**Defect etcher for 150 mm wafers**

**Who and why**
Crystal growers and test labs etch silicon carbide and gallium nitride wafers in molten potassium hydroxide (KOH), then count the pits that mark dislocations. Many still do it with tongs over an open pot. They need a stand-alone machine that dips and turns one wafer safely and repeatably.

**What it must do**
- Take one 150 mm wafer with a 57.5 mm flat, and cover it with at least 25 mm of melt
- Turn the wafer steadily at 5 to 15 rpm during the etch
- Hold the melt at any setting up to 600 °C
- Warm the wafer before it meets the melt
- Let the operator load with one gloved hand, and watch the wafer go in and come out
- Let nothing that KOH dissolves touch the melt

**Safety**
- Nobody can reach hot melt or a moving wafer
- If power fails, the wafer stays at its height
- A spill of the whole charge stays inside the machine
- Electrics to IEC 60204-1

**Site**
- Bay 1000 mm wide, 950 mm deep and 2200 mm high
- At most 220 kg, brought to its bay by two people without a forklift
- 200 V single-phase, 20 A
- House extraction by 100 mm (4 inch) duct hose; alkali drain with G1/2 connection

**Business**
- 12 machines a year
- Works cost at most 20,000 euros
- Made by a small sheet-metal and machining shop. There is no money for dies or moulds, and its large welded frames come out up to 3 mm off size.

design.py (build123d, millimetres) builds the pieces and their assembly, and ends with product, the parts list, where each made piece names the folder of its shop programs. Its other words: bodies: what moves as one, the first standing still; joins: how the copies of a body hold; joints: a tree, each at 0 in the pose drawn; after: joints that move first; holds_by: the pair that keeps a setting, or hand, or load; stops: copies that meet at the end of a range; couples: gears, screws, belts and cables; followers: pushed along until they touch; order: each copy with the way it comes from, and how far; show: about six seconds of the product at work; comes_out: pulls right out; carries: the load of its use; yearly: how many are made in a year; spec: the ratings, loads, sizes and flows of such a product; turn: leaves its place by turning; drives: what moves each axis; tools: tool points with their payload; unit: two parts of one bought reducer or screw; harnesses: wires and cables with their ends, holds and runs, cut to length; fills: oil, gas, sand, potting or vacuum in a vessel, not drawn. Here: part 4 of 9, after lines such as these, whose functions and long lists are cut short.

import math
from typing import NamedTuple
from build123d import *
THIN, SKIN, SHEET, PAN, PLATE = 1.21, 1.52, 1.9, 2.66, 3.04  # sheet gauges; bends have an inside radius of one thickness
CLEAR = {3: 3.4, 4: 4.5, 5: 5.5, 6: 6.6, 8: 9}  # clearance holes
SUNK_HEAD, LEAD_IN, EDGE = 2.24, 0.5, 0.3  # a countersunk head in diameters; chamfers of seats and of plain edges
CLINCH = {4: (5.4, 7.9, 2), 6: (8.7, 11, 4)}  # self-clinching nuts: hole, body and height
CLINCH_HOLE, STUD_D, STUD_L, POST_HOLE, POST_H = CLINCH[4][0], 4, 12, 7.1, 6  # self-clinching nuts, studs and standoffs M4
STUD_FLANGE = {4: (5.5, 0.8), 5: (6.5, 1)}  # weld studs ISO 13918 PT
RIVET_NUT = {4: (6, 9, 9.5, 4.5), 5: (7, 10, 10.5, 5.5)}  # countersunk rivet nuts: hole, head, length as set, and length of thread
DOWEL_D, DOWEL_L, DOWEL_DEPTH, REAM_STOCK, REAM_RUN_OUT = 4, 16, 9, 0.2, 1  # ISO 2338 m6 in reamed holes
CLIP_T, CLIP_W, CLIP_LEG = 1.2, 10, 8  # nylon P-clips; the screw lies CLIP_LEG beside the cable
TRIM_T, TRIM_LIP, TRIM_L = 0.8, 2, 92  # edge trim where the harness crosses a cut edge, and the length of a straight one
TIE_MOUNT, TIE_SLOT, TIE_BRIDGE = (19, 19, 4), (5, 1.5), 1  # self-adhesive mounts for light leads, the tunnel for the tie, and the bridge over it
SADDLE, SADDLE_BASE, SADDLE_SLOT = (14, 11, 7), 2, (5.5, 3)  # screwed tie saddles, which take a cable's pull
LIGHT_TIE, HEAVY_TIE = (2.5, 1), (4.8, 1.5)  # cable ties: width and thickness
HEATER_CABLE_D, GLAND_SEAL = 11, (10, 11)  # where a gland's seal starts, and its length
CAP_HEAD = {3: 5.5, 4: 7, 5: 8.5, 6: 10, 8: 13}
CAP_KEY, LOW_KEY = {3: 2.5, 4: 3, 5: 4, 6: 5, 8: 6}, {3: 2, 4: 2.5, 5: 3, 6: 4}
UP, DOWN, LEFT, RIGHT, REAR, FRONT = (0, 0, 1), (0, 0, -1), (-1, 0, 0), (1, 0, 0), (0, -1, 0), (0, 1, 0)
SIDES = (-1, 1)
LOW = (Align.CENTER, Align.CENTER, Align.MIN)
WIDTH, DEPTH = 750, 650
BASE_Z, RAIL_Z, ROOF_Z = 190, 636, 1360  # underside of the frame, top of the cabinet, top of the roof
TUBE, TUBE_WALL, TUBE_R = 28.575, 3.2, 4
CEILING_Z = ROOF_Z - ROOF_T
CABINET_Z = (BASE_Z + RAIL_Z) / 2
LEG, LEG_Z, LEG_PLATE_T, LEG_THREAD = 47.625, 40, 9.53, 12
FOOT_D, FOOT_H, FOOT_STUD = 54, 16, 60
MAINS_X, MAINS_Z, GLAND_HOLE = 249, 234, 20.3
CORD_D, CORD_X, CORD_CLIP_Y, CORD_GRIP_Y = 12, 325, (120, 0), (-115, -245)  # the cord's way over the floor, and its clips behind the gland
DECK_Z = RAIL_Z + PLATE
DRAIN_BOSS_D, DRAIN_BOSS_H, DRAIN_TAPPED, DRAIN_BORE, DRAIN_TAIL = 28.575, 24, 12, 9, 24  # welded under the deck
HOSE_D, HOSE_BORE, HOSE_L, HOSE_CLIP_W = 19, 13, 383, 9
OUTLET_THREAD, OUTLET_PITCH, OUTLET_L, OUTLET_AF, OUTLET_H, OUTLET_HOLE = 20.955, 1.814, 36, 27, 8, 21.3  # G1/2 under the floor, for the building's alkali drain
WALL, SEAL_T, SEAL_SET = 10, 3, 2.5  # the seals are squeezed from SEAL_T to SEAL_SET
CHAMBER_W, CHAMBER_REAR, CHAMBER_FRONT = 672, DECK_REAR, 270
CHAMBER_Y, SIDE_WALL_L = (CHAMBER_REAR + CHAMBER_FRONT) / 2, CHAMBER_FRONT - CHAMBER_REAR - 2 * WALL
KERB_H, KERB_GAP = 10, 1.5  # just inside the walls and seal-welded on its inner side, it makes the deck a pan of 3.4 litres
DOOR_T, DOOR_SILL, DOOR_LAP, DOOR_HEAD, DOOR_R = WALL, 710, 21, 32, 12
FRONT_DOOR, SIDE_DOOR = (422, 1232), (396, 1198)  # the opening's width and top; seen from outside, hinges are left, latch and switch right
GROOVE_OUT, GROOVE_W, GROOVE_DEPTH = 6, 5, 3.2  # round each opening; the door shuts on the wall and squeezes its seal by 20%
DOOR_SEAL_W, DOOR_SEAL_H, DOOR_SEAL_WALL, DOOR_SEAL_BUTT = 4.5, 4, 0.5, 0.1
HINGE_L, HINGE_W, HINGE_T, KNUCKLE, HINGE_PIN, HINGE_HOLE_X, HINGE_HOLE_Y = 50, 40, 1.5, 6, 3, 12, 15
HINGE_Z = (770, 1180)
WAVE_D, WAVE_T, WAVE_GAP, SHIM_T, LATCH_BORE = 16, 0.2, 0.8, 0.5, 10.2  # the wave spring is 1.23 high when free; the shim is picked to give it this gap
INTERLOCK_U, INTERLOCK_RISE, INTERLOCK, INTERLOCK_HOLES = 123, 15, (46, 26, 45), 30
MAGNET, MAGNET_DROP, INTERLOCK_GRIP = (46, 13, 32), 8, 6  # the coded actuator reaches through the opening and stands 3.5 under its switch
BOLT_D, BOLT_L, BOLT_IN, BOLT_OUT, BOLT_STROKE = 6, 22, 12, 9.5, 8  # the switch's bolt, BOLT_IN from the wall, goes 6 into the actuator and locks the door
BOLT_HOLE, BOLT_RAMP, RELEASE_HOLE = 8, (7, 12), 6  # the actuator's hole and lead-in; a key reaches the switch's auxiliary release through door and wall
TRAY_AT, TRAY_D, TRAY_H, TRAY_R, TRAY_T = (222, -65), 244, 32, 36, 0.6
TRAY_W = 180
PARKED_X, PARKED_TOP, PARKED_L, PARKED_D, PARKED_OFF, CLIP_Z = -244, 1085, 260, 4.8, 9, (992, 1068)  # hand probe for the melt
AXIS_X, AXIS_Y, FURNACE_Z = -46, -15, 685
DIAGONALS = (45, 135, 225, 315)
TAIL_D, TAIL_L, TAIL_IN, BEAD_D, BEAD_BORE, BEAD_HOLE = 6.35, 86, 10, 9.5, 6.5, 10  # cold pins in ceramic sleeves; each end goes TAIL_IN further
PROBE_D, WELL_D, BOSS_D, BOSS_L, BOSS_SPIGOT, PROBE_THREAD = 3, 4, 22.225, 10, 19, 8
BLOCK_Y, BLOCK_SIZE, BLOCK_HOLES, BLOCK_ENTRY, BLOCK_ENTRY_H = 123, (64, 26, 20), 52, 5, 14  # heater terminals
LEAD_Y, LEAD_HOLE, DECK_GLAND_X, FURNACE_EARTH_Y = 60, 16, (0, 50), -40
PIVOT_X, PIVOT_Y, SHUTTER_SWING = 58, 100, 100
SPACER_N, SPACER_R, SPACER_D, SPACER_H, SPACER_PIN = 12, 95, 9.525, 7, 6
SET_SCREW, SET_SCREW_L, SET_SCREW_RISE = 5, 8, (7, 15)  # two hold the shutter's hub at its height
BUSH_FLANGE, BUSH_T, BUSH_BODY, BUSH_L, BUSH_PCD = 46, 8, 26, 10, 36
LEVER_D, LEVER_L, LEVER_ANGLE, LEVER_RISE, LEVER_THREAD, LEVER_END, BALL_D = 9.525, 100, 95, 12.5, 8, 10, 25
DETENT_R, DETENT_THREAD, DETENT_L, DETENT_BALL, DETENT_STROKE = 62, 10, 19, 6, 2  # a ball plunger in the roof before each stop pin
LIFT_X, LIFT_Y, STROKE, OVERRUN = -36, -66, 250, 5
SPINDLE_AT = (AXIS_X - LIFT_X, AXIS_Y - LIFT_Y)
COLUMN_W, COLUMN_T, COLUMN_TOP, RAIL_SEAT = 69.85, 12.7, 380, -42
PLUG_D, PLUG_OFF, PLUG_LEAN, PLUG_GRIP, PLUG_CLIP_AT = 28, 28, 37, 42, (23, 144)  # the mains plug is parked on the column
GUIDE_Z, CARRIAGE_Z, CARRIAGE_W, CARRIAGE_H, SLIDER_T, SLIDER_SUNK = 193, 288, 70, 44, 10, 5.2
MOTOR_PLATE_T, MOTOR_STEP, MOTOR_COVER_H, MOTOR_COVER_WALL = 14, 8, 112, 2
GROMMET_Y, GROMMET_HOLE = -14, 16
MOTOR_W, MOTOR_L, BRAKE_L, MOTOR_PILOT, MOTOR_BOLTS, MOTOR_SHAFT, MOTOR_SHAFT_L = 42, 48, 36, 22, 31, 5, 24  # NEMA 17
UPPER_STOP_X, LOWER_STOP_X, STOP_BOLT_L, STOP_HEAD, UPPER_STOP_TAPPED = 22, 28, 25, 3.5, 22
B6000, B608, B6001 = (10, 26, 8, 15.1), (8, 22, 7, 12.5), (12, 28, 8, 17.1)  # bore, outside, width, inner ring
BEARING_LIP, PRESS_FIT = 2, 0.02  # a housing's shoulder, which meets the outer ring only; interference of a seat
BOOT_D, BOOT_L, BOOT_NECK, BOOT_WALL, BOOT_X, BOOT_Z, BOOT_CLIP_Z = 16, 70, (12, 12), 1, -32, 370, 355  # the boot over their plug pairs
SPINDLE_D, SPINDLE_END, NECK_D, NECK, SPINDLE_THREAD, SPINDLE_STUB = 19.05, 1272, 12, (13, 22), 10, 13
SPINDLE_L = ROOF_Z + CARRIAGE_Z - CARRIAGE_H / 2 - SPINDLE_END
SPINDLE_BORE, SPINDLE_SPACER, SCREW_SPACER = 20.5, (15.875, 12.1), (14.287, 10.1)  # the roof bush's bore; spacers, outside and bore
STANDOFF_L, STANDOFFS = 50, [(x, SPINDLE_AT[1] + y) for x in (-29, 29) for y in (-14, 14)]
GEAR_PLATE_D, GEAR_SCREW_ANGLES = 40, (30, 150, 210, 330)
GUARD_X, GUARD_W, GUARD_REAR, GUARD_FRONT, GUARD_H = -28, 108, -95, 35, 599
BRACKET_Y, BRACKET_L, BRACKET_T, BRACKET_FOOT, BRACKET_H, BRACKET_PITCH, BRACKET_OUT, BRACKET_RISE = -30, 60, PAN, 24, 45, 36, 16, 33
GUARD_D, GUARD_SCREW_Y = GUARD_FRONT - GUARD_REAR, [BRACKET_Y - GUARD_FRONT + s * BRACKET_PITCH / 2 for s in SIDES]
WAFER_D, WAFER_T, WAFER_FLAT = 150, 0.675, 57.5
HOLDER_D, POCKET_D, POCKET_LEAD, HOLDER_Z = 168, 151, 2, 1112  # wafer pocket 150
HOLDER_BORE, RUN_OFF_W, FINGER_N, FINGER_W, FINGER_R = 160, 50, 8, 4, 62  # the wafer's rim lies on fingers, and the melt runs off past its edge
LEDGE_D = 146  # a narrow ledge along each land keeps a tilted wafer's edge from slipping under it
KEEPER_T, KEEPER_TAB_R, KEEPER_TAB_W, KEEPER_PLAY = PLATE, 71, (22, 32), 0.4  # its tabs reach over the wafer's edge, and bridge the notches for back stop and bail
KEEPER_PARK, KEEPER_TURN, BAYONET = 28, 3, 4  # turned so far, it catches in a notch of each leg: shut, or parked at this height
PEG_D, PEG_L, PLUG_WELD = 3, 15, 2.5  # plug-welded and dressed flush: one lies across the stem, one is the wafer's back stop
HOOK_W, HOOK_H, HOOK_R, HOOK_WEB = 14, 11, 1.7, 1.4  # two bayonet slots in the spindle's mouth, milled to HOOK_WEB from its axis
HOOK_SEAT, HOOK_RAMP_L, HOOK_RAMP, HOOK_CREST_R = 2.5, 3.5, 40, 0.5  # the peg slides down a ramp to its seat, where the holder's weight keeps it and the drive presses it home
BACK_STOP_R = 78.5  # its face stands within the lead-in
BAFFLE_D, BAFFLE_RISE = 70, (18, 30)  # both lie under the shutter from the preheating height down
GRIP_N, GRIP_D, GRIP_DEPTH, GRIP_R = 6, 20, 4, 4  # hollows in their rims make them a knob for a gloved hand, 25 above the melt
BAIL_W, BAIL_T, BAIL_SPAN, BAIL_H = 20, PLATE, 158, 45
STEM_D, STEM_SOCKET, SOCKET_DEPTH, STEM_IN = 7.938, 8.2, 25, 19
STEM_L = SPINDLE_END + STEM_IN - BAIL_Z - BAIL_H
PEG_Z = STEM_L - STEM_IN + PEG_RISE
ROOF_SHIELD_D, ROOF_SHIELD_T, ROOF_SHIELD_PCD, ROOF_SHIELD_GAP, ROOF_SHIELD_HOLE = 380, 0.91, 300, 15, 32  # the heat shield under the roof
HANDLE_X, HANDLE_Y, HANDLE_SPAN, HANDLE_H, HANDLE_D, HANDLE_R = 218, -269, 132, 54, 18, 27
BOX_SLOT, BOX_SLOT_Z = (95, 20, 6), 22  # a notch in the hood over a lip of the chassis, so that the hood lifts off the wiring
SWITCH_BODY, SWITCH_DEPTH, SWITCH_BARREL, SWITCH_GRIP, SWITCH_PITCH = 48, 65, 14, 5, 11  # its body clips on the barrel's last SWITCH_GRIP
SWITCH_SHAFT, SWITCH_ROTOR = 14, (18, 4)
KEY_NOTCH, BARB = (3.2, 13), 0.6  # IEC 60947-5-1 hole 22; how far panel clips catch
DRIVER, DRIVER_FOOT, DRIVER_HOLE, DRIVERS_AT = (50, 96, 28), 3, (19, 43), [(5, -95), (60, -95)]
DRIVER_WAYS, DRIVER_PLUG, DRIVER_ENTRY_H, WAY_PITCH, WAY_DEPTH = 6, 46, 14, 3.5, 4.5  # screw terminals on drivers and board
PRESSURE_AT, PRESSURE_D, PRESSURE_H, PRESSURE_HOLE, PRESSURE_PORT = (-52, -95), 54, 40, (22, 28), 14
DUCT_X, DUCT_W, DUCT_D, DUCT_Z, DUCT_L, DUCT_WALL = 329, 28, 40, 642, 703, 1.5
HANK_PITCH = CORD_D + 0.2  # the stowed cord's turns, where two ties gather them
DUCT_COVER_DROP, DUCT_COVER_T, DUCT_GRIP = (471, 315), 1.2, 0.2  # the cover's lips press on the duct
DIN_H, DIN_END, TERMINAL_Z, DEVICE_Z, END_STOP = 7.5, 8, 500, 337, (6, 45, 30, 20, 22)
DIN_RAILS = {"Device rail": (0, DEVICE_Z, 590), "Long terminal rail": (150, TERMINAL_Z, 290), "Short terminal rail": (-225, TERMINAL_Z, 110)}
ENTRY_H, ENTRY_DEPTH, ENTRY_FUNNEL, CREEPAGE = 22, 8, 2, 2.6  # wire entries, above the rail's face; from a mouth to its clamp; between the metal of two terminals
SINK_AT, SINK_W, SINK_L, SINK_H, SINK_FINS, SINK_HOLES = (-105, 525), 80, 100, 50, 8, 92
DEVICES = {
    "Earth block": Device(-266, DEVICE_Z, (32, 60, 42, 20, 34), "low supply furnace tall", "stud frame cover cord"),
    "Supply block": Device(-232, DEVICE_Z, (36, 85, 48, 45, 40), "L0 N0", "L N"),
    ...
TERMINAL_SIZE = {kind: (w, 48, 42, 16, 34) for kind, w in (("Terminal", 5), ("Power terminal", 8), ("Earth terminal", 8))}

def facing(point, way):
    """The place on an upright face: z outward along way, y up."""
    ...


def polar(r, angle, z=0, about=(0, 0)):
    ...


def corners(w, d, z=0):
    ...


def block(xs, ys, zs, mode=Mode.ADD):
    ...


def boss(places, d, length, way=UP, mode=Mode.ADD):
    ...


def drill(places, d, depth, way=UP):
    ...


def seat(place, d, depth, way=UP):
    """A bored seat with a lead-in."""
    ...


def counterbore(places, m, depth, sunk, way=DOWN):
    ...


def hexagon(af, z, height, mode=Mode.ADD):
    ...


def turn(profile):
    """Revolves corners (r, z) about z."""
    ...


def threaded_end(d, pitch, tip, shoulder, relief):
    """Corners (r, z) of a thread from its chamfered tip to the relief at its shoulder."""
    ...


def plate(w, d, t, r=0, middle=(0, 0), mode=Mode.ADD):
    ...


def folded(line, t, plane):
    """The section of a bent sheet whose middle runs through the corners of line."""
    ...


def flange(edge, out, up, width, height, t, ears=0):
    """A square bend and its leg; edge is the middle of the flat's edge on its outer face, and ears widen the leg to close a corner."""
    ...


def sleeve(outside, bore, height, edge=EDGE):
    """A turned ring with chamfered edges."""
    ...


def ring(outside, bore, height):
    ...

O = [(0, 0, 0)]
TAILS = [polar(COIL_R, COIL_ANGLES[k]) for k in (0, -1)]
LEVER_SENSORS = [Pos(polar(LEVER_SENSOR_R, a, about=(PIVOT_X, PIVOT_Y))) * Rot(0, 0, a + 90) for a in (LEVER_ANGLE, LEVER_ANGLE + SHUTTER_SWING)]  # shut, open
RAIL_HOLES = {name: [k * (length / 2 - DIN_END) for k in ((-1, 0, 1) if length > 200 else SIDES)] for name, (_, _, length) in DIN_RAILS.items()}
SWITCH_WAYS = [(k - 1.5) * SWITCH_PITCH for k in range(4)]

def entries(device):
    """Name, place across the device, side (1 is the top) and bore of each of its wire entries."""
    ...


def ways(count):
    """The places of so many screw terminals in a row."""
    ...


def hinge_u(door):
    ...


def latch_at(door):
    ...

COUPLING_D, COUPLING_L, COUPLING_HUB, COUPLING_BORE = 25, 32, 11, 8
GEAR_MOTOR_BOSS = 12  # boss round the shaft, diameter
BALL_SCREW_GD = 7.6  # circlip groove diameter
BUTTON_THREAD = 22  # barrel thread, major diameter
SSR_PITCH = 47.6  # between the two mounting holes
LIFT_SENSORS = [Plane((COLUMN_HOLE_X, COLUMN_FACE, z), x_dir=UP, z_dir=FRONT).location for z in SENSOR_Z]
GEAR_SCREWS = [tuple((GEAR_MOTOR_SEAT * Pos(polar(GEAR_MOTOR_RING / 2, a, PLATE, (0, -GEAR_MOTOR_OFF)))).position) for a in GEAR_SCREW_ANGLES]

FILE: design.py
def bayonet_slot(side):
    """The floor of the slot on that side of the spindle: up from the mouth, over a crest, and down to the peg's seat."""
    w, under = HOOK_W / 2, -3 * HOOK_R
    crest = (HOOK_WEB, HOOK_SEAT + HOOK_RAMP_L * math.tan(math.radians(HOOK_RAMP)))
    with BuildSketch(Plane(facing((0, side * HOOK_WEB, 0), (0, side, 0)))) as floor:
        Polygon((HOOK_WEB, under), (w, under), (w, HOOK_H), (-w, HOOK_H), (-w, HOOK_SEAT), (HOOK_WEB - HOOK_RAMP_L, HOOK_SEAT), crest, align=None)
        fillet(floor.vertices().sort_by_distance((*crest, 0))[1:], HOOK_R)
        fillet(floor.vertices().sort_by_distance((*crest, 0))[0], HOOK_CREST_R)
    return floor.sketch


def make_spindle():
    """From its lower end: the holder's bayonet socket, a neck that chokes the heat, the bearing seat k5, M12 x 1 and the coupling's stub."""
    r, journal, stub = SPINDLE_D / 2, (B6001[0] + PRESS_FIT / 2) / 2, COUPLING_BORE / 2
    top, shoulder = SPINDLE_L + CARRIAGE_H + SPINDLE_THREAD, SPINDLE_L + CARRIAGE_H - 1.5
    with BuildPart() as p:
        turn([(0, 0), (r - 1, 0), (r, 1), (r, NECK[0]), (NECK_D / 2, NECK[0]), (NECK_D / 2, NECK[1] - 3), (r, NECK[1]), (r, SPINDLE_L), (journal, SPINDLE_L), (journal, shoulder),
              *threaded_end(B6001[0], 1, top, shoulder, 2)[::-1], (stub, top), (stub, top + SPINDLE_STUB), (0, top + SPINDLE_STUB)])
        chamfer(p.edges().sort_by(Axis.Z)[-1], LEAD_IN)
        seat((0, 0, 0), STEM_SOCKET, SOCKET_DEPTH)
        for s in SIDES:
            extrude(bayonet_slot(s), amount=r, dir=(0, s, 0), mode=Mode.SUBTRACT)
    return p.part


def make_spindle_spacer():
    return sleeve(*SPINDLE_SPACER, CARRIAGE_H - 2 * B6001[2])


def make_screw_spacer():
    return sleeve(*SCREW_SPACER, 6)


def make_gear_motor_plate():
    with BuildPart() as p:
        plate(CARRIAGE_W, GEAR_PLATE_D, PLATE, 4, (0, SPINDLE_AT[1]))
        drill([SPINDLE_AT], GEAR_MOTOR_BOSS + 0.3, PLATE)
        drill(STANDOFFS, CLEAR[4], PLATE)
        drill(GEAR_SCREWS, CLEAR[3], PLATE)
    return p.part


def make_lift_guard():  # the channel is too deep for the brake, so its left side is welded in
    """A channel, open to the rear, with a folded top; its front lies on y = 0."""
    t = SHEET
    w, h = GUARD_W - 2 * t, GUARD_H - 2 * t
    with BuildPart() as p:
        block((-GUARD_W / 2, w - GUARD_W / 2), (-t, 0), (0, h))
        flange((w - GUARD_W / 2, 0, h / 2), RIGHT, REAR, h, GUARD_D, t)
        flange((-t, 0, h), UP, REAR, w, GUARD_D, t)
        block((0, GUARD_W / 2), (-GUARD_D, -2 * t), (GUARD_H - t, GUARD_H))
        drill([(GUARD_W / 2, y, BRACKET_RISE) for y in GUARD_SCREW_Y], CLINCH_HOLE, t, LEFT)
    return p.part


def make_guard_side():
    """Seen from inside; the guard's front lies on x = 0."""
    with BuildPart() as p:
        block((-GUARD_D, -SHEET), (0, GUARD_H - SHEET), (0, SHEET))
        fillet(p.edges().filter_by(Axis.Z).sort_by_distance((0, GUARD_H, 0))[0], SHEET)
        drill([(x, BRACKET_RISE) for x in GUARD_SCREW_Y], CLINCH_HOLE, SHEET)
    return p.part


def make_guard_bracket():
    t = BRACKET_T
    with BuildPart() as p:
        extrude(folded([(BRACKET_FOOT, t / 2), (t / 2, t / 2), (t / 2, BRACKET_H)], t, Plane.XZ), amount=BRACKET_L / 2, both=True)
        drill([(BRACKET_OUT, s * BRACKET_PITCH / 2) for s in SIDES], CLEAR[4], t)
        drill([(0, s * BRACKET_PITCH / 2, BRACKET_RISE) for s in SIDES], CLEAR[4], t, RIGHT)
    return p.part


# ---- Wafer holder
def run_offs(t):
    """Four gaps beside the wafer's edge, through which the melt falls."""
    with BuildSketch() as gaps:
        for a in DIAGONALS[:2]:
            Rectangle(HOLDER_D, RUN_OFF_W, rotation=a)
        Circle(HOLDER_BORE / 2, mode=Mode.INTERSECT)
    extrude(gaps.sketch, amount=t, dir=UP, mode=Mode.SUBTRACT)


def make_holder_floor():
    """An open rim with four ledges and eight fingers, which touch a twentieth of the wafer's back."""
    with BuildPart() as p:
        add(ring(HOLDER_D, LEDGE_D, SHEET))
        run_offs(SHEET)
        with BuildSketch():
            with PolarLocations(FINGER_R, FINGER_N):
                SlotOverall(HOLDER_D / 2 - 1 - FINGER_R, FINGER_W, align=(Align.MIN, Align.CENTER))
        extrude(amount=SHEET)
    return p.part

def make_holder_ring():  # wafer pocket 150
    """Four lands with a lead-in centre the wafer."""
    r = POCKET_D / 2
    with BuildPart() as p:
        turn([(r, 0), (HOLDER_D / 2, 0), (HOLDER_D / 2, PLATE), (r + POCKET_LEAD, PLATE), (r, PLATE - POCKET_LEAD)])
        run_offs(PLATE)
        drill([(-BACK_STOP_R, 0)], PEG_D, PLATE)
    return p.part


def make_holder_peg():
    return ring(PEG_D, 0, PEG_L)


def make_holder_keeper():
    """Slides on the bail's legs, and is turned into their notches; its tabs keep the wafer from floating off."""
    with BuildPart() as p:
        with BuildSketch():
            Circle(HOLDER_D / 2)
            Circle(HOLDER_BORE / 2, mode=Mode.SUBTRACT)
            Rectangle(HOLDER_BORE + 2, KEEPER_TAB_W[0])
            Rectangle(KEEPER_TAB_W[1], HOLDER_BORE + 2)
            Circle(KEEPER_TAB_R, mode=Mode.SUBTRACT)
        extrude(amount=KEEPER_T)
        for size, r in (((BAIL_W + 2 * KEEPER_PLAY, 2 * HOLDER_D), (BAIL_SPAN - BAIL_T) / 2), ((2 * HOLDER_D, PEG_D + 2 * BAYONET + 1), BACK_STOP_R - PEG_D / 2)):
            with BuildSketch():
                Rectangle(*size)
                Circle(r - KEEPER_PLAY, mode=Mode.SUBTRACT)
            extrude(amount=KEEPER_T, mode=Mode.SUBTRACT)
    return p.part


def make_heat_baffle():
    """Two of them on the stem shade the spindle from the melt's glow and spatter, and are the holder's grip."""
    with BuildPart() as p:
        with BuildSketch():
            Circle(BAFFLE_D / 2)
            with PolarLocations((BAFFLE_D + GRIP_D) / 2 - GRIP_DEPTH, GRIP_N):
                Circle(GRIP_D / 2, mode=Mode.SUBTRACT)
        extrude(amount=SHEET)
        fillet(p.edges().filter_by(Axis.Z), GRIP_R)
        Hole(STEM_SOCKET / 2)
    return p.part


def make_holder_bail():
    top = BAIL_H - BAIL_T / 2
    with BuildPart() as p:
        line = [(-BAIL_SPAN / 2, 0), (-BAIL_SPAN / 2, top), (BAIL_SPAN / 2, top), (BAIL_SPAN / 2, 0)]
        extrude(folded(line, BAIL_T, Plane.YZ), amount=BAIL_W / 2, both=True)
        drill(O, SPACER_PIN + 0.2, BAIL_H)
        for s in SIDES:
            for z in (0, KEEPER_PARK):
                block((s * (BAIL_W / 2 - BAYONET), s * BAIL_W), (0, s * HOLDER_D), (z, z + KEEPER_T + KEEPER_PLAY), Mode.SUBTRACT)
    return p.part


def make_holder_stem():
    with BuildPart() as p:
        boss(O, STEM_D, STEM_L)
        chamfer(p.edges().sort_by(Axis.Z)[-1], 1)
        boss(O, SPACER_PIN, BAIL_T, DOWN)
        drill([(-STEM_D, 0, PEG_Z)], PEG_D, 2 * STEM_D, RIGHT)
        drill([(0, 0, PEG_Z)], PLUG_WELD, STEM_D, FRONT)  # the peg's weld fills it
    return p.part


# ---- Bought parts, to their sizes
def make_cap_screw(d, length):  # ISO 4762
    with BuildPart() as p:
        boss(O, CAP_HEAD[d], d)
        chamfer(p.edges().sort_by(Axis.Z)[-1], d / 10)
        boss(O, d, length, DOWN)
        hexagon(CAP_KEY[d], 0.45 * d, d, Mode.SUBTRACT)
    return p.part


def make_button_screw(d, length):  # ISO 7380
    with BuildPart() as p:
        with BuildSketch(Plane.XZ):
            with BuildLine():
                Polyline((0.39 * d, 0.55 * d), (0, 0.55 * d), (0, -length), (d / 2, -length), (d / 2, 0), (0.95 * d, 0), (0.95 * d, 0.08 * d))
                RadiusArc((0.39 * d, 0.55 * d), (0.95 * d, 0.08 * d), d)
            make_face()
        revolve(axis=Axis.Z)
        hexagon(LOW_KEY[d], 0.22 * d, d, Mode.SUBTRACT)
    return p.part


def make_sunk_screw(d, length):  # ISO 10642
    with BuildPart() as p:
        turn([(0, -length), (d / 2, -length), (d / 2, -0.62 * d), (SUNK_HEAD * d / 2, 0), (0, 0)])
        hexagon(LOW_KEY[d], -0.44 * d, d, Mode.SUBTRACT)
    return p.part


def make_stop_bolt():  # ISO 4017 M5
    with BuildPart() as p:
        hexagon(8, 0, STOP_HEAD)
        boss(O, 5, STOP_BOLT_L, DOWN)
    return p.part


def make_nut(d, af, height):
    with BuildPart() as p:
        hexagon(af, 0, height)
        Hole(d / 2)
    return p.part


def make_flange_nut():  # DIN 6923 M5
    with BuildPart() as p:
        turn([(0, 0), (5.9, 0), (5.9, 1), (4, 1.8), (0, 1.8)])
        hexagon(8, 0, 5)
        Hole(5 / 2)
    return p.part


def make_clinch_nut(m):
    hole, body, height = CLINCH[m]
    with BuildPart() as p:
        boss(O, body, height)
        boss(O, hole, 0.9, DOWN)
        Hole(m / 2)
    return p.part


def make_rivet_nut(m):
    """As set, with its neck folded to a collar behind the tube's wall."""
    hole, head, length, threaded = RIVET_NUT[m]
    r, collar = hole / 2, 1.35 * hole / 2
    with BuildPart() as p:
        turn([(0, -length), (r, -length), (r, -TUBE_WALL - 1.4), (collar, -TUBE_WALL - 1.4), (collar, -TUBE_WALL), (r, -TUBE_WALL), (r, r - head / 2), (head / 2, 0), (0, 0)])
        Hole(m / 2)
        drill(O, m + 0.6, length - threaded, DOWN)
    return p.part


def make_clinch_stud():  # STUD M4
    with BuildPart() as p:
        boss(O, STUD_D, STUD_L)
        chamfer(p.edges().sort_by(Axis.Z)[-1], LEAD_IN)
    return p.part


def make_weld_stud(m):  # ISO 13918 PT
    with BuildPart() as p:
        boss(O, m, STUD_L)
        chamfer(p.edges().sort_by(Axis.Z)[-1], LEAD_IN)
        boss(O, *STUD_FLANGE[m])
    return p.part


def make_dowel():  # ISO 2338
    with BuildPart() as p:
        boss(O, DOWEL_D, DOWEL_L)
        chamfer(p.edges().filter_by(GeomType.CIRCLE), DOWEL_D / 10)
    return p.part


def make_wave_washer():
    """Three waves, drawn at the working height."""
    rise = (WAVE_GAP - WAVE_T) / 2
    rims = [Edge.make_spline([polar(d / 2, a, rise + rise * math.cos(math.radians(3 * a))) for a in range(0, 360, 10)], periodic=True) for d in (LATCH_BORE, WAVE_D)]
    with BuildPart() as p:
        extrude(Face.make_surface_from_curves(*rims), amount=WAVE_T, dir=UP)
    return p.part


def make_p_clip(d):
    """Drawn shut; the cable runs along y, and the screw lies toward +x."""
    screw = d / 2 + CLIP_LEG
    with BuildPart() as p:
        block((0, screw + CLIP_W / 2), (-CLIP_W / 2, CLIP_W / 2), (0, 2 * CLIP_T))
        fillet(p.edges().filter_by(Axis.Z).group_by(Axis.X)[-1], 4)
        boss([(0, -CLIP_W / 2, d / 2 + CLIP_T)], d + 2 * CLIP_T, CLIP_W, FRONT)
        drill([(0, -CLIP_W / 2, d / 2 + CLIP_T)], d, CLIP_W, FRONT)
        drill([(screw, 0)], 4.4, 2 * CLIP_T)
    return p.part


def make_edge_trim(w, h, r, t, open_top=False):
    """A U-section round an opening w x h in a sheet that lies from z = 0 to t; a notch takes the lower half."""
    with BuildPart() as p:
        for z, height, grown in ((-TRIM_T, TRIM_T, TRIM_LIP), (0, t, 0), (t, TRIM_T, TRIM_LIP)):
            with BuildSketch(Plane.XY.offset(z)):
                RectangleRounded(w + 2 * grown, h + 2 * grown, r + grown)
                RectangleRounded(w - 2 * TRIM_T, h - 2 * TRIM_T, r - TRIM_T, mode=Mode.SUBTRACT)
            extrude(amount=height)
        if open_top:
            split(bisect_by=Plane.XZ)
    return p.part


def make_rubber_grommet():
    r, t = GROMMET_HOLE / 2, MOTOR_COVER_WALL
    with BuildPart() as p:
        turn([(r - 2, 2), (r + 2.5, 2), (r + 2.5, 0), (r, 0), (r, -t), (r + 2.5, -t), (r + 2.5, -t - 2), (r - 2, -t - 2)])
        fillet([edge for k in (0, -1) for edge in p.edges().filter_by(GeomType.CIRCLE).group_by(Axis.Z)[k]], 0.8)
    return p.part


def make_inner_ring(size):
    return ring(size[3], size[0], size[2])


def make_outer_ring(size):
    return ring(size[1], size[3] + 0.1, size[2])


def make_standoff():
    with BuildPart() as p:
        hexagon(7, 0, STANDOFF_L)
        boss(O, 4, 8, DOWN)
        drill([(0, 0, STANDOFF_L)], 4, 10, DOWN)
    return p.part


def make_spring_pin(d, length):  # ISO 8750, as fitted
    with BuildPart() as p:
        boss(O, d + 0.04, length)
        chamfer(p.edges().filter_by(GeomType.CIRCLE), d / 12)
        Hole(d / 4)
    return p.part


def make_set_screw():  # ISO 4026
    """Its flat point lies on z = 0."""
    with BuildPart() as p:
        boss(O, SET_SCREW, SET_SCREW_L)
        chamfer(p.edges().sort_by(Axis.Z)[0], 0.15 * SET_SCREW)
        hexagon(SET_SCREW / 2, SET_SCREW_L - 3, 3, Mode.SUBTRACT)
    return p.part


def make_levelling_foot():
    with BuildPart() as p:
        with BuildSketch(Plane.XZ):
            with BuildLine():
                Polyline((10, FOOT_H), (0, FOOT_H), (0, 0), (FOOT_D / 2, 0), (FOOT_D / 2, 3))
                RadiusArc((10, FOOT_H), (FOOT_D / 2, 3), FOOT_D / 2)
            make_face()
        revolve(axis=Axis.Z)
        hexagon(17, FOOT_H, 7)
        boss([(0, 0, FOOT_H)], LEG_THREAD, FOOT_STUD)
    return p.part


def make_handle():
    x, z = HANDLE_SPAN / 2, HANDLE_H - HANDLE_D / 2
    with BuildPart() as p:
        with BuildLine(Plane.XZ):
            FilletPolyline((-x, 0), (-x, z), (x, z), (x, 0), radius=HANDLE_R)
        with BuildSketch():
            with Locations((-x, 0)):
                Circle(HANDLE_D / 2)
        sweep()
        drill([(-x, 0), (x, 0)], 6, 14)
    return p.part


def make_tray():
    """A drawn instrument tray with sloping walls and a rolled rim."""
    rim, slope = 4, 6
    with BuildPart() as p:
        for inset, z, mode in ((0, 0, Mode.ADD), (TRAY_T, TRAY_T, Mode.SUBTRACT)):
            with BuildPart(mode=mode) as bowl:
                for less, height in ((rim + slope + inset, z), (rim + inset, TRAY_H)):
                    with BuildSketch(Plane.XY.offset(height)):
                        RectangleRounded(TRAY_W - 2 * less, TRAY_D - 2 * less, TRAY_R - less)
                loft(ruled=True)
                fillet(bowl.edges().group_by(Axis.Z)[0], 8 - inset)
                if mode == Mode.ADD:
                    with BuildSketch(Plane.XY.offset(TRAY_H)):
                        RectangleRounded(TRAY_W, TRAY_D, TRAY_R)
                    extrude(amount=-2.5)
    return p.part


def make_wafer():
    flat = math.sqrt(WAFER_D**2 - WAFER_FLAT**2) / 2
    with BuildPart() as p:
        boss(O, WAFER_D, WAFER_T)
        block((flat, WAFER_D), (-WAFER_D, WAFER_D), (0, WAFER_T), Mode.SUBTRACT)
    return p.part


def door_seal(door):
    """A hollow D-section on the groove's floor, drawn free; its ends butt under the sill."""
    end, side, low, high = DOOR_SEAL_BUTT / 2, door[0] / 2 + GROOVE_OUT, DOOR_SILL - GROOVE_OUT, door[1] + GROOVE_OUT
    with BuildPart() as p:
        with BuildLine() as groove:
            FilletPolyline((end, low), (side, low), (side, high), (-side, high), (-side, low), (-end, low), radius=DOOR_R + GROOVE_OUT)
        with BuildSketch(Plane((end, low, 0), x_dir=FRONT, z_dir=RIGHT)) as section:
            SlotOverall(2 * DOOR_SEAL_H, DOOR_SEAL_W, rotation=90)
            split(bisect_by=Plane.ZX)
            offset(amount=-DOOR_SEAL_WALL, mode=Mode.SUBTRACT)
        sweep(section.sketch, groove.line)
    return p.part


def hinge_leaf(side):
    """side 1: the wall's leaf, with the outer knuckles and the pin; -1: the door's, with the middle knuckle."""
    r, third = KNUCKLE / 2, HINGE_L / 3
    with BuildPart() as p:
        block((side * (r + 0.3), side * HINGE_W / 2), (-HINGE_L / 2, HINGE_L / 2), (0, HINGE_T))
        for y, length in ([(-HINGE_L / 2, third), (third / 2, third)] if side > 0 else [(0.05 - third / 2, third - 0.1)]):
            boss([(0, y, r)], KNUCKLE, length, FRONT)
            block((side * 0.5, side * KNUCKLE), (y, y + length), (0, HINGE_T))
        boss([(0, -HINGE_L / 2, r)], HINGE_PIN + 0.1 * (side < 0), HINGE_L, FRONT, Mode.ADD if side > 0 else Mode.SUBTRACT)
        drill([(side * HINGE_HOLE_X, s * HINGE_HOLE_Y) for s in SIDES], CLEAR[4], HINGE_T)
    return p.part


def potted_block(size, pitch, m, grip):
    """A sensor, magnet or terminal block with two sunk screw holes."""
    with BuildPart() as p:
        plate(*size, 2)
        counterbore([(s * pitch / 2, 0, size[2]) for s in SIDES], m, size[2], size[2] - grip)
    return p.part


def make_door_switch():
    """y points down, along its bolt."""
    with BuildPart() as p:
        add(potted_block(INTERLOCK, INTERLOCK_HOLES, 4, INTERLOCK_GRIP))
        drill([(0, INTERLOCK[1] / 2, BOLT_IN)], BOLT_D + 0.1, BOLT_L - BOLT_OUT + BOLT_STROKE, REAR)
        hexagon(CAP_KEY[4], 0, 3, Mode.SUBTRACT)  # auxiliary release
    return p.part


def make_door_bolt():
    with BuildPart() as p:
        boss(O, BOLT_D, BOLT_L)
        fillet(p.edges().sort_by(Axis.Z)[0], BOLT_D / 4)
    return p.part


def make_door_magnet():
    """y points down. Its ramp lifts a shot bolt when the door is shut without power."""
    (w, h, length), (drop, run) = MAGNET, BOLT_RAMP
    with BuildPart() as p:
        add(potted_block(MAGNET, INTERLOCK_HOLES, 4, INTERLOCK_GRIP))
        drill([(0, h / 2, BOLT_IN)], BOLT_HOLE, h, REAR)
        with BuildSketch(Plane.YZ):
            Polygon((-h / 2, length - run), (drop - h / 2, length), (-h / 2, length), align=None)
        extrude(amount=w / 2, both=True, mode=Mode.SUBTRACT)
    return p.part


def make_detent_body():
    """A ball plunger, its nose on z = 0, with a slot at its foot."""
    with BuildPart() as p:
        boss(O, DETENT_THREAD, DETENT_L, DOWN)
        chamfer(p.edges().filter_by(GeomType.CIRCLE), LEAD_IN)
        drill(O, DETENT_BALL + 0.05, DETENT_BALL, DOWN)
        with Locations((0, 0, -DETENT_L)):
            Box(DETENT_THREAD, 1.6, 2, align=LOW, mode=Mode.SUBTRACT)
    return p.part


def make_detent_ball():
    with BuildPart() as p:
        Sphere(DETENT_BALL / 2)
    return p.part


def make_ball_knob():
    with BuildPart() as p:
        with Locations((0, 0, 10)):
            Sphere(BALL_D / 2)
        split(bisect_by=Plane.XY)
        drill(O, LEVER_THREAD, 12)
    return p.part


def make_heater_terminal_block():
    with BuildPart() as p:
        add(potted_block(BLOCK_SIZE, BLOCK_HOLES, 4, 8))
        drill([(x, y - BLOCK_Y, BLOCK_SIZE[2]) for x, y, _ in TAILS], TAIL_D, TAIL_IN, DOWN)
        drill([(x, y - BLOCK_Y, BLOCK_ENTRY_H) for x, y, _ in TAILS], BLOCK_ENTRY, BLOCK_SIZE[1], REAR)
    return p.part


def make_probe(length):
    """A sheathed type K thermocouple in its M8 x 1 fitting, pointing to -z."""
    with BuildPart() as p:
        hexagon(12, 0, 12)
        boss(O, PROBE_THREAD, 8, DOWN)
        boss(O, PROBE_D, length, DOWN)
        boss(O, 6, 40)
    return p.part


def make_melt_probe():
    with BuildPart() as p:
        boss(O, PARKED_D, PARKED_L, DOWN)
        boss([(0, 0, 15)], 8, PARKED_TOP - CLIP_Z[1] + 8, DOWN)
    return p.part


def make_probe_plug():
    with BuildPart() as p:
        plate(16, 8, 56, 2)
    return p.part


def make_probe_clip():
    with BuildPart() as p:
        block((-5, PARKED_OFF + 6), (-7, 7), (0, 2))
        block((-5, 5), (-7, 7), (0, PARKED_OFF + 5))
        drill([(0, -7, PARKED_OFF)], PARKED_D, 14, FRONT)
        drill([(PARKED_OFF, 0)], CLEAR[3], 2)
    return p.part


def make_tap_elbow():
    with BuildPart() as p:
        boss(O, 5, 4, DOWN)
        hexagon(10, 0, 4)
        boss(O, 9, 18)
        boss([(6, 0, 12)], 11, 26, LEFT)
        drill([(0, 0, -4)], 2.5, 17)
        drill([(2, 0, 12)], 6, 22, LEFT)
    return p.part


def make_gland():  # M20 x 1.5
    with BuildPart() as p:
        boss(O, 20, 9, DOWN)
        hexagon(24, 0, 6)
        turn([(0, 6), (11, 6), (11, 17), (8, 22), (0, 22)])
        Hole(13 / 2)
    return p.part


def gland_seal(holes, d):
    """A gland's insert, drawn as it is before the cap squeezes it."""
    with BuildPart() as p:
        boss([(0, 0, GLAND_SEAL[0])], 13.4, GLAND_SEAL[1])
        drill(holes, d, sum(GLAND_SEAL))
    return p.part


def make_hose_clip():
    with BuildPart() as p:
        boss(O, HOSE_D + 0.8, HOSE_CLIP_W)
        boss([(HOSE_D / 2 + 3, -7, HOSE_CLIP_W / 2)], 8, 14, FRONT)
        boss([(HOSE_D / 2 + 3, -7, HOSE_CLIP_W / 2)], 7, 5, REAR)
        block((HOSE_D / 2 + 2.5, HOSE_D / 2 + 3.5), (-12, -10), (0, HOSE_CLIP_W), Mode.SUBTRACT)
        Hole(HOSE_D / 2 - 0.3)
    return p.part


def make_drain_outlet():  # G1/2, ISO 228
    tail, end = HOSE_BORE / 2, OUTLET_H + DRAIN_TAIL
    with BuildPart() as p:
        turn([(0, 0), (tail, 0), (tail, end - 7), (tail + BARB, end - 7), (tail + BARB, end - 6), (tail - LEAD_IN, end), (0, end)])
        hexagon(OUTLET_AF, 0, OUTLET_H)
        boss(O, OUTLET_THREAD, OUTLET_L, DOWN)
        Hole(DRAIN_BORE / 2)
    return p.part


def make_wire_saddle():
    """The cable runs along y, over the sunk screw; the tie passes under both cheeks."""
    w, d, h = SADDLE
    with BuildPart() as p:
        plate(w, d, h, 2)
        counterbore([(0, 0, h)], 4, h, h - SADDLE_BASE)
        with Locations((0, 0, h - TIE_BRIDGE - SADDLE_SLOT[1])):
            Box(w, *SADDLE_SLOT, align=LOW, mode=Mode.SUBTRACT)
    return p.part


def cable_tie(width, t, rounds):
    """Drawn shut round cables and bars that run along z, each with its place and diameter; the head stands on the last."""
    touched = list(dict.fromkeys(max(rounds, key=lambda r: Vector(r[0]).dot(Vector(polar(1, a))) + r[1] / 2) for a in range(1, 360, 2)))
    with BuildPart() as p:
        with BuildSketch() as band:
            for grown, mode in ((t, Mode.ADD), (0, Mode.SUBTRACT)):
                with BuildLine():
                    straights = []
                    for (a, a_d), (b, b_d) in zip(touched, touched[1:] + touched[:1]):
                        span = Vector(b) - Vector(a)
                        out = span.normalized().rotate(Axis.Z, -math.degrees(math.acos((a_d - b_d) / 2 / span.length)))
                        straights.append(Line(Vector(a) + out * (a_d / 2 + grown), Vector(b) + out * (b_d / 2 + grown)))
                    for before, after in zip(straights, straights[1:] + straights[:1]):
                        TangentArc(before @ 1, after @ 0, tangent=before % 1)
                make_face(mode=mode)
        extrude(band.sketch, amount=width / 2, both=True)
        (x, y), d = rounds[-1]
        with Locations((x, y + d / 2 + 2.25 * t)):
            Box(width + 2 * t, 3.5 * t, width + 2 * t)
    return p.part


def hank_tie(cells, *bars):
    return cable_tie(*HEAVY_TIE, [((i * HANK_PITCH, j * HANK_PITCH), CORD_D) for i, j in cells] + list(bars))


def seat_tie(d, w, h):
    """Round a bundle so thick, and under the bridge of its mount or saddle, which is so wide and high."""
    return Rot(90, 0, 0) * cable_tie(*LIGHT_TIE, [*(((s * w / 2, h - TIE_BRIDGE / 2), TIE_BRIDGE + 0.2) for s in SIDES), ((0, h + d / 2), d)])


def make_connector_boot():
    """Soft, and slid over the plug pairs, whose middle is the origin."""
    half = [(BOOT_NECK[0] / 2, BOOT_L / 2), (BOOT_D / 2, BOOT_L / 2 - BOOT_NECK[1])]
    outside = half + [(r, -z) for r, z in half[::-1]]
    with BuildPart() as p:
        turn(outside + [(r - BOOT_WALL, z) for r, z in outside[::-1]])
    return p.part


def make_straight_trim(t):
    """A U-section along x, on the edge of a sheet so thick, which lies on z = 0."""
    with BuildPart() as p:
        with Locations((0, 0, -TRIM_LIP)):
            Box(TRIM_L, t + 2 * TRIM_T, TRIM_LIP + TRIM_T, align=LOW)
            Box(TRIM_L, t, TRIM_LIP, align=LOW, mode=Mode.SUBTRACT)
    return p.part


def make_tie_mount():
    """The lead runs along y, on a bridge under which the tie passes."""
    w, d, h = TIE_MOUNT
    with BuildPart() as p:
        plate(w, d, h - TIE_BRIDGE - TIE_SLOT[1], 2)
        plate(w / 2, d / 2, h, 1)
        with Locations((0, 0, h - TIE_BRIDGE - TIE_SLOT[1])):
            Box(w, *TIE_SLOT, align=LOW, mode=Mode.SUBTRACT)
    return p.part


def make_grommet():
    r = LEAD_HOLE / 2
    with BuildPart() as p:
        turn([(r - 2, 3), (r - 1, 4), (r + 2, 4), (r + 2, 0), (r - 0.1, 0), (r - 0.1, -8), (r - 2, -8)])
    return p.part


def make_gland_boot():
    with BuildPart() as p:
        turn([(11, 17), (11, 9), (13, 9), (13, 22), (9, 46), (6.5, 46), (6.5, 22), (8, 22)])
    return p.part


def make_cord_clamp():
    with BuildPart() as p:
        boss(O, 20, 22)
        block((-15, 15), (-4, 4), (10, 20))
        boss([(s * 11.5, -7, 15) for s in SIDES], 5, 14, FRONT)
        Hole(CORD_D / 2)
    return p.part


def make_mains_plug():
    with BuildPart() as p:
        turn([(0, 0), (8, 0), (PLUG_D / 2, 16), (PLUG_D / 2, 50), (0, 50)])
        fillet(p.edges().filter_by(GeomType.CIRCLE).sort_by(Axis.Z)[-1], 3)
        boss([polar(7, a, 50) for a in (0, 120, 240)], 3, 10)
    return p.part


def make_plug_clip():
    with BuildPart() as p:
        block((-6, 6), (-5, 5), (0, PLUG_OFF))
        boss([(0, -5, PLUG_OFF)], PLUG_D + 4, 10, FRONT)
        drill([(0, -5, PLUG_OFF)], PLUG_D, 10, FRONT)
        split(bisect_by=Plane.XY.offset(PLUG_OFF + 5), keep=Keep.BOTTOM)
        counterbore([(0, 0, PLUG_OFF)], 3, PLUG_OFF, PLUG_OFF - 4)
    return p.part


def trunking(length, width, depth, pitch, slot, screws):
    """A slotted wiring duct along y, its back on z = 0; its lips step in under the cover."""
    w, t = width / 2, DUCT_WALL
    half = [(w, 0), (w, depth - 6), (w - 1, depth - 5), (w - 1, depth - 3), (w, depth - 2), (w, depth), (w - 1 - t, depth), (w - 1 - t, depth - 6), (w - t, depth - 7), (w - t, t)]
    with BuildPart() as p:
        with BuildSketch(Plane.XZ):
            Polygon(*half, *[(-x, z) for x, z in half[::-1]], align=None)
        extrude(amount=length / 2, both=True)
        with Locations((0, 0, depth / 2 - 1)):
            with GridLocations(0, pitch, 1, int(length // pitch)):
                Box(width, slot, depth - 18, mode=Mode.SUBTRACT)
        drill([(0, y) for y in screws], CLEAR[4], t)
    return p.part


def trunking_cover(length, width, depth):
    w, t, lip = width / 2, DUCT_COVER_T, width / 2 - 1 - DUCT_GRIP
    half = [(w, depth), (w, depth - 2), (lip, depth - 3), (lip, depth - 5), (w + t, depth - 5), (w + t, depth + t)]
    with BuildPart() as p:
        with BuildSketch(Plane.XZ):
            Polygon(*half, *[(-x, z) for x, z in half[::-1]], align=None)
        extrude(amount=length / 2, both=True)
    return p.part


def make_lift_motor():
    with BuildPart() as p:
        plate(MOTOR_W, MOTOR_W, -MOTOR_L)
        chamfer(p.edges().filter_by(Axis.Z), 4)
        boss([(0, 0, -MOTOR_L)], MOTOR_W - 2, BRAKE_L, DOWN)
        boss(O, MOTOR_PILOT - 0.04, 2)
        drill([(0, 0, 2)], MOTOR_SHAFT + 0.1, 22, DOWN)
        drill(corners(MOTOR_BOLTS, MOTOR_BOLTS), 3, 5, DOWN)
    return p.part


def make_lift_motor_shaft():
    with BuildPart() as p:
        boss([(0, 0, MOTOR_SHAFT_L)], MOTOR_SHAFT, MOTOR_SHAFT_L + 19.9, DOWN)
        block((MOTOR_SHAFT / 2 - 0.5, MOTOR_SHAFT), (-MOTOR_SHAFT, MOTOR_SHAFT), (MOTOR_SHAFT_L - 15, MOTOR_SHAFT_L), Mode.SUBTRACT)
    return p.part


def make_coupling(upper_bore):
    """A bellows between two slit clamp hubs."""
    r, hub = COUPLING_D / 2, COUPLING_HUB
    waves = [(r - 3 + 2 * (k % 2), hub + k * (COUPLING_L - 2 * hub) / 8) for k in range(9)]
    with BuildPart() as p:
        turn([(0, 0), (r, 0), (r, hub), *waves, (r, COUPLING_L - hub), (r, COUPLING_L), (0, COUPLING_L)])
        drill(O, COUPLING_BORE, hub)
        drill([(0, 0, hub)], COUPLING_D - 9, COUPLING_L - 2 * hub)
        Hole(upper_bore / 2)
        for z in (0, COUPLING_L - hub + 1):
            block((-r, 0), (-0.5, 0.5), (z, z + hub - 1), Mode.SUBTRACT)
            drill([(4 - r, 4, z + hub / 2 - 0.5)], 5.5, r, FRONT)
    return p.part


def make_circlip():  # DIN 471 8 x 0.8
    with BuildPart() as p:
        add(ring(11, BALL_SCREW_GD, 0.8))
        block((-0.75, 0.75), (0, 6), (0, 0.8), Mode.SUBTRACT)
    return p.part


def din_rail(name):  # EN 60715, 35 x 7.5
    half = [(13.5, 0), (13.5, DIN_H - 1), (17.5, DIN_H - 1), (17.5, DIN_H), (12.5, DIN_H), (12.5, 1)]
    with BuildPart() as p:
        with BuildSketch(Plane.YZ):
            Polygon(*half, *[(-y, z) for y, z in half[::-1]], align=None)
        extrude(amount=DIN_RAILS[name][2] / 2, both=True)
        drill([(u, 0) for u in RAIL_HOLES[name]], CLEAR[4], 1)
    return p.part


def rail_module(device):
    """A case whose claws grip a 35 rail, with an entry and a clamping screw for each wire; the rail's face lies on z = 0."""
    w, h, d, nose, shoulder = device.size
    across = (0.05 - w / 2, w / 2 - 0.05)
    block(across, (-h / 2, h / 2), (-5.5, shoulder))
    block(across, (-nose / 2, nose / 2), (0, d))
    block(across, (-16.9, 16.9), (-5.5, 0), Mode.SUBTRACT)
    block(across, (-17.55, 17.55), (-1.05, 0), Mode.SUBTRACT)
    for side, bore in sorted({entry[2:] for entry in entries(device)}):
        row = [u for _, u, s, _ in entries(device) if s == side]
        drill([(u, side * h / 2, ENTRY_H) for u in row], bore, ENTRY_DEPTH, (0, -side, 0))
        drill([(u, side * (h / 2 - ENTRY_DEPTH), shoulder) for u in row], bore, 5, DOWN)


def rail_device(device):
    with BuildPart() as p:
        rail_module(device)
    return p.part

def terminal_clamps(kind):
    """The metal in a terminal: two screw clamps on a current bar. An earth terminal's clamps stand on the rail."""
    w, h, _, _, shoulder = TERMINAL_SIZE[kind]
    y, across, bore = h / 2 - ENTRY_DEPTH, [s * (w - CREEPAGE) / 2 for s in SIDES], w - CREEPAGE - 0.4
    with BuildPart() as p:
        block(across, (-y, y), (ENTRY_H - 4, ENTRY_H - 2.5))
        for s in SIDES:
            block(across, (s * (y - 3), s * (h / 2 - ENTRY_FUNNEL)), (0 if kind == "Earth terminal" else ENTRY_H - 4, ENTRY_H + 4))
            boss([(0, s * y, ENTRY_H + 4)], bore, shoulder - ENTRY_H - 7)
            block(across, (s * y - 0.3, s * y + 0.3), (shoulder - 4, shoulder), Mode.SUBTRACT)
            drill([(0, s * h / 2, ENTRY_H)], bore, ENTRY_DEPTH, (0, -s, 0))
    return p.part


def terminal_case(kind):
    metal = terminal_clamps(kind)
    with BuildPart() as p:
        rail_module(terminals(kind)[0])
        add(metal, mode=Mode.SUBTRACT)
    return p.part


def breaker(name, test_button=False):
    w, _, d, _, _ = DEVICES[name].size
    with BuildPart() as p:
        rail_module(DEVICES[name])
        block((3 - w / 2, w / 2 - 3), (-12, 8), (d - 3, d), Mode.SUBTRACT)
        block((4 - w / 2, w / 2 - 4), (1, 7), (d - 3, d + 9))  # toggle, on
        if test_button:
            boss([(w / 4, 15, d)], 7, 2)
    return p.part


def make_contactor():
    d = DEVICES["Contactor"].size[2]
    with BuildPart() as p:
        rail_module(DEVICES["Contactor"])
        block((-10, 10), (-6, 6), (d - 4, d), Mode.SUBTRACT)
        block((-7, 7), (-3, 3), (d - 4, d))  # the armature's flag
    return p.part


def make_power_supply():
    w, h, _, _, shoulder = DEVICES["Power supply"].size
    with BuildPart() as p:
        rail_module(DEVICES["Power supply"])
        with Locations(*[(0, s * h / 2, z) for s in SIDES for z in range(ENTRY_H + 12, shoulder - 8, 6)]):
            Box(w - 12, 4, 3, mode=Mode.SUBTRACT)  # vents
    return p.part


def make_plc():
    w, _, d, nose, _ = DEVICES["PLC"].size
    with BuildPart() as p:
        rail_module(DEVICES["PLC"])
        block((8 - w / 2, 24 - w / 2), (-16, -2), (d - 14, d), Mode.SUBTRACT)  # programming socket
        drill([(u, nose / 2 - 6, d) for _, u, side, _ in entries(DEVICES["PLC"]) if side > 0], 2, 0.5, DOWN)  # lamps
    return p.part


def make_heat_sink():
    """Fins stand upright between a foot on the plate and the relay's seat."""
    with BuildPart() as p:
        block((-SINK_HOLES / 2 - 6, SINK_HOLES / 2 + 6), (-SINK_L / 2, SINK_L / 2), (0, 3))
        Box(SINK_W, SINK_L, SINK_H, align=LOW)
        with Locations((0, 0, 3)):
            with GridLocations((SINK_W - 2) / SINK_FINS, 0, SINK_FINS, 1):
                Box((SINK_W - 2) / SINK_FINS - 2, SINK_L, SINK_H - 12, align=LOW, mode=Mode.SUBTRACT)
        drill([(s * SINK_HOLES / 2, 0) for s in SIDES], CLEAR[4], 3)
        drill([(s * SSR_PITCH / 2, 0, SINK_H) for s in SIDES], 4, 9, DOWN)
    return p.part


def make_driver():
    """Supply and signals enter at the front, and the motor's leads leave at the rear."""
    w, d, h = DRIVER
    with BuildPart() as p:
        plate(w, d, DRIVER_FOOT, 3)
        plate(w, d - 20, h, 1)
        with Locations((0, 0, DRIVER_ENTRY_H + 2)):
            Box(DRIVER_WAYS * WAY_PITCH + 2, 2 * DRIVER_PLUG, 12)
        for s in SIDES:
            drill([(x, s * DRIVER_PLUG, DRIVER_ENTRY_H) for x in ways(DRIVER_WAYS)], 2.4, WAY_DEPTH, (0, -s, 0))
            drill([(x, s * (DRIVER_PLUG - WAY_DEPTH), DRIVER_ENTRY_H + 8) for x in ways(DRIVER_WAYS)], 2.6, 3, DOWN)
            drill([(s * DRIVER_HOLE[0], s * DRIVER_HOLE[1])], CLEAR[4], DRIVER_FOOT)
    return p.part


def make_pressure_switch():
    with BuildPart() as p:
        with BuildSketch():
            SlotCenterPoint((0, 0), PRESSURE_HOLE, 14)
        extrude(amount=DRIVER_FOOT)
        boss(O, PRESSURE_D, PRESSURE_H)
        boss(O, PRESSURE_D / 2, PRESSURE_H + 4)  # set-point dial
        boss([(0, 0, BOX_SLOT_Z - POST_H)], 6, PRESSURE_D / 2 + PRESSURE_PORT, REAR)
        block((-6, 6), (0, PRESSURE_D / 2 + WAY_DEPTH), (DRIVER_ENTRY_H - 4, DRIVER_ENTRY_H + 8))
        drill([(x, PRESSURE_D / 2, DRIVER_ENTRY_H) for x in ways(2)], 2.4, WAY_DEPTH, FRONT)
        drill([(s * PRESSURE_HOLE[0], s * PRESSURE_HOLE[1]) for s in SIDES], CLEAR[4], DRIVER_FOOT)
    return p.part


def make_main_switch():
    """The panel's face lies on z = 0. The wires enter from behind, and are clamped from above."""
    with BuildPart() as p:
        with BuildSketch(Plane.XY.offset(-SWITCH_DEPTH)):
            RectangleRounded(SWITCH_BODY, SWITCH_BODY, 2)
        extrude(amount=SWITCH_DEPTH - SWITCH_BARREL + SWITCH_GRIP)
        drill(O, BUTTON_THREAD + 0.1, SWITCH_BARREL, DOWN)
        drill(O, SWITCH_ROTOR[0] + 0.1, SWITCH_BARREL + 0.1 + SWITCH_ROTOR[1], DOWN)
        drill([(u, 0, -SWITCH_DEPTH) for u in SWITCH_WAYS], BLOCK_ENTRY, ENTRY_DEPTH)
        drill([(u, SWITCH_BODY / 2, ENTRY_DEPTH / 2 - SWITCH_DEPTH) for u in SWITCH_WAYS], BLOCK_ENTRY, 12, REAR)
    return p.part


def make_main_switch_plate():
    with BuildPart() as p:
        plate(64, 64, 6, 5)
        boss(O, BUTTON_THREAD, SWITCH_BARREL, DOWN)
        block((-1.5, 1.5), (0, BUTTON_THREAD / 2 + 1.2), (-1.6, 0))  # key for the notch in the panel
        Hole(SWITCH_SHAFT / 2 + 0.05)
    return p.part


def make_main_switch_handle():
    """With the shaft and the rotor that it turns."""
    with BuildPart() as p:
        boss([(0, 0, 6.1)], 44, 10)
        block((-6, 6), (-26, 26), (6.1, 32))
        boss([(0, 0, 6.1)], SWITCH_SHAFT, SWITCH_BARREL + 9, DOWN)
        boss([(0, 0, -SWITCH_BARREL - 0.1)], *SWITCH_ROTOR, DOWN)
        drill([(-6, 18, 24)], 8, 12, RIGHT)  # for a padlock
    return p.part


def make_earth_lug():
    with BuildPart() as p:
        add(ring(9.5, 4.3, 1))
        block((3, 10), (-2.5, 2.5), (0, 1))
        boss([(9, 0, 3.1)], 6, 10, RIGHT)
    return p.part


# ---- Where the modules stand
FLIP = Rot(180, 0, 0)
FURNACE = Pos(AXIS_X, AXIS_Y, FURNACE_Z)
AXIS, PIVOT = Pos(AXIS_X, AXIS_Y), Pos(PIVOT_X, PIVOT_Y)
ROOF_SHIELD = AXIS * Pos(0, 0, CEILING_Z - ROOF_SHIELD_GAP - ROOF_SHIELD_T)
LEVER = PIVOT * Pos(0, 0, ROOF_Z + BUSH_T) * Rot(0, 0, LEVER_ANGLE)
LIFT = Pos(LIFT_X, LIFT_Y, ROOF_Z)
CARRIAGE = LIFT * Pos(0, 0, CARRIAGE_Z)
SENSORS = [LIFT * s for s in LIFT_SENSORS] + [s * Pos(0, 0, ROOF_Z) for s in LEVER_SENSORS]
ARM_TOP = CARRIAGE * Pos(*SPINDLE_AT, CARRIAGE_H / 2)
RETAINERS = [ARM_TOP, ARM_TOP * Pos(0, 0, -CARRIAGE_H) * FLIP]
GEAR_PLATE = CARRIAGE * Pos(0, 0, CARRIAGE_H / 2 + STANDOFF_L)
BALL_NUT = CARRIAGE * Pos(0, 0, -CARRIAGE_H / 2) * Rot(0, 0, 180)
GUIDE = LIFT * Plane((0, RAIL_SEAT, 0), x_dir=UP, z_dir=FRONT).location
REAR_COVER, FRONT_COVER = (facing((0, s * DEPTH / 2, CABINET_Z), (0, s, 0)) for s in SIDES)
SIDE_COVERS = [facing((s * WIDTH / 2, 0, CABINET_Z), (s, 0, 0)) for s in SIDES]
MAINS = REAR_COVER * Pos(MAINS_X, MAINS_Z - CABINET_Z, SKIN)
REAR_WALL, FRONT_WALL = facing((0, CHAMBER_REAR + WALL, 0), REAR), facing((0, CHAMBER_FRONT - WALL, 0), FRONT)
LEFT_WALL, RIGHT_WALL = (facing((s * (CHAMBER_W / 2 - WALL), CHAMBER_Y, 0), (s, 0, 0)) for s in SIDES)
DRIP = Plane((0, DECK_Z + KERB_H, 0), x_dir=RIGHT, z_dir=FRONT).location  # on its wall
DOORS = [(FRONT_DOOR, FRONT_WALL), (SIDE_DOOR, RIGHT_WALL)]
HINGES = [on * Pos(hinge_u(door), z, WALL + DOOR_T) * Rot(0, 0, 180) for door, on in DOORS for z in HINGE_Z]
LATCHES = [on * Pos(*latch_at(door)) for door, on in DOORS]
MAGNETS = [on * Pos(INTERLOCK_U, door[1] - MAGNET_DROP) for door, on in DOORS]
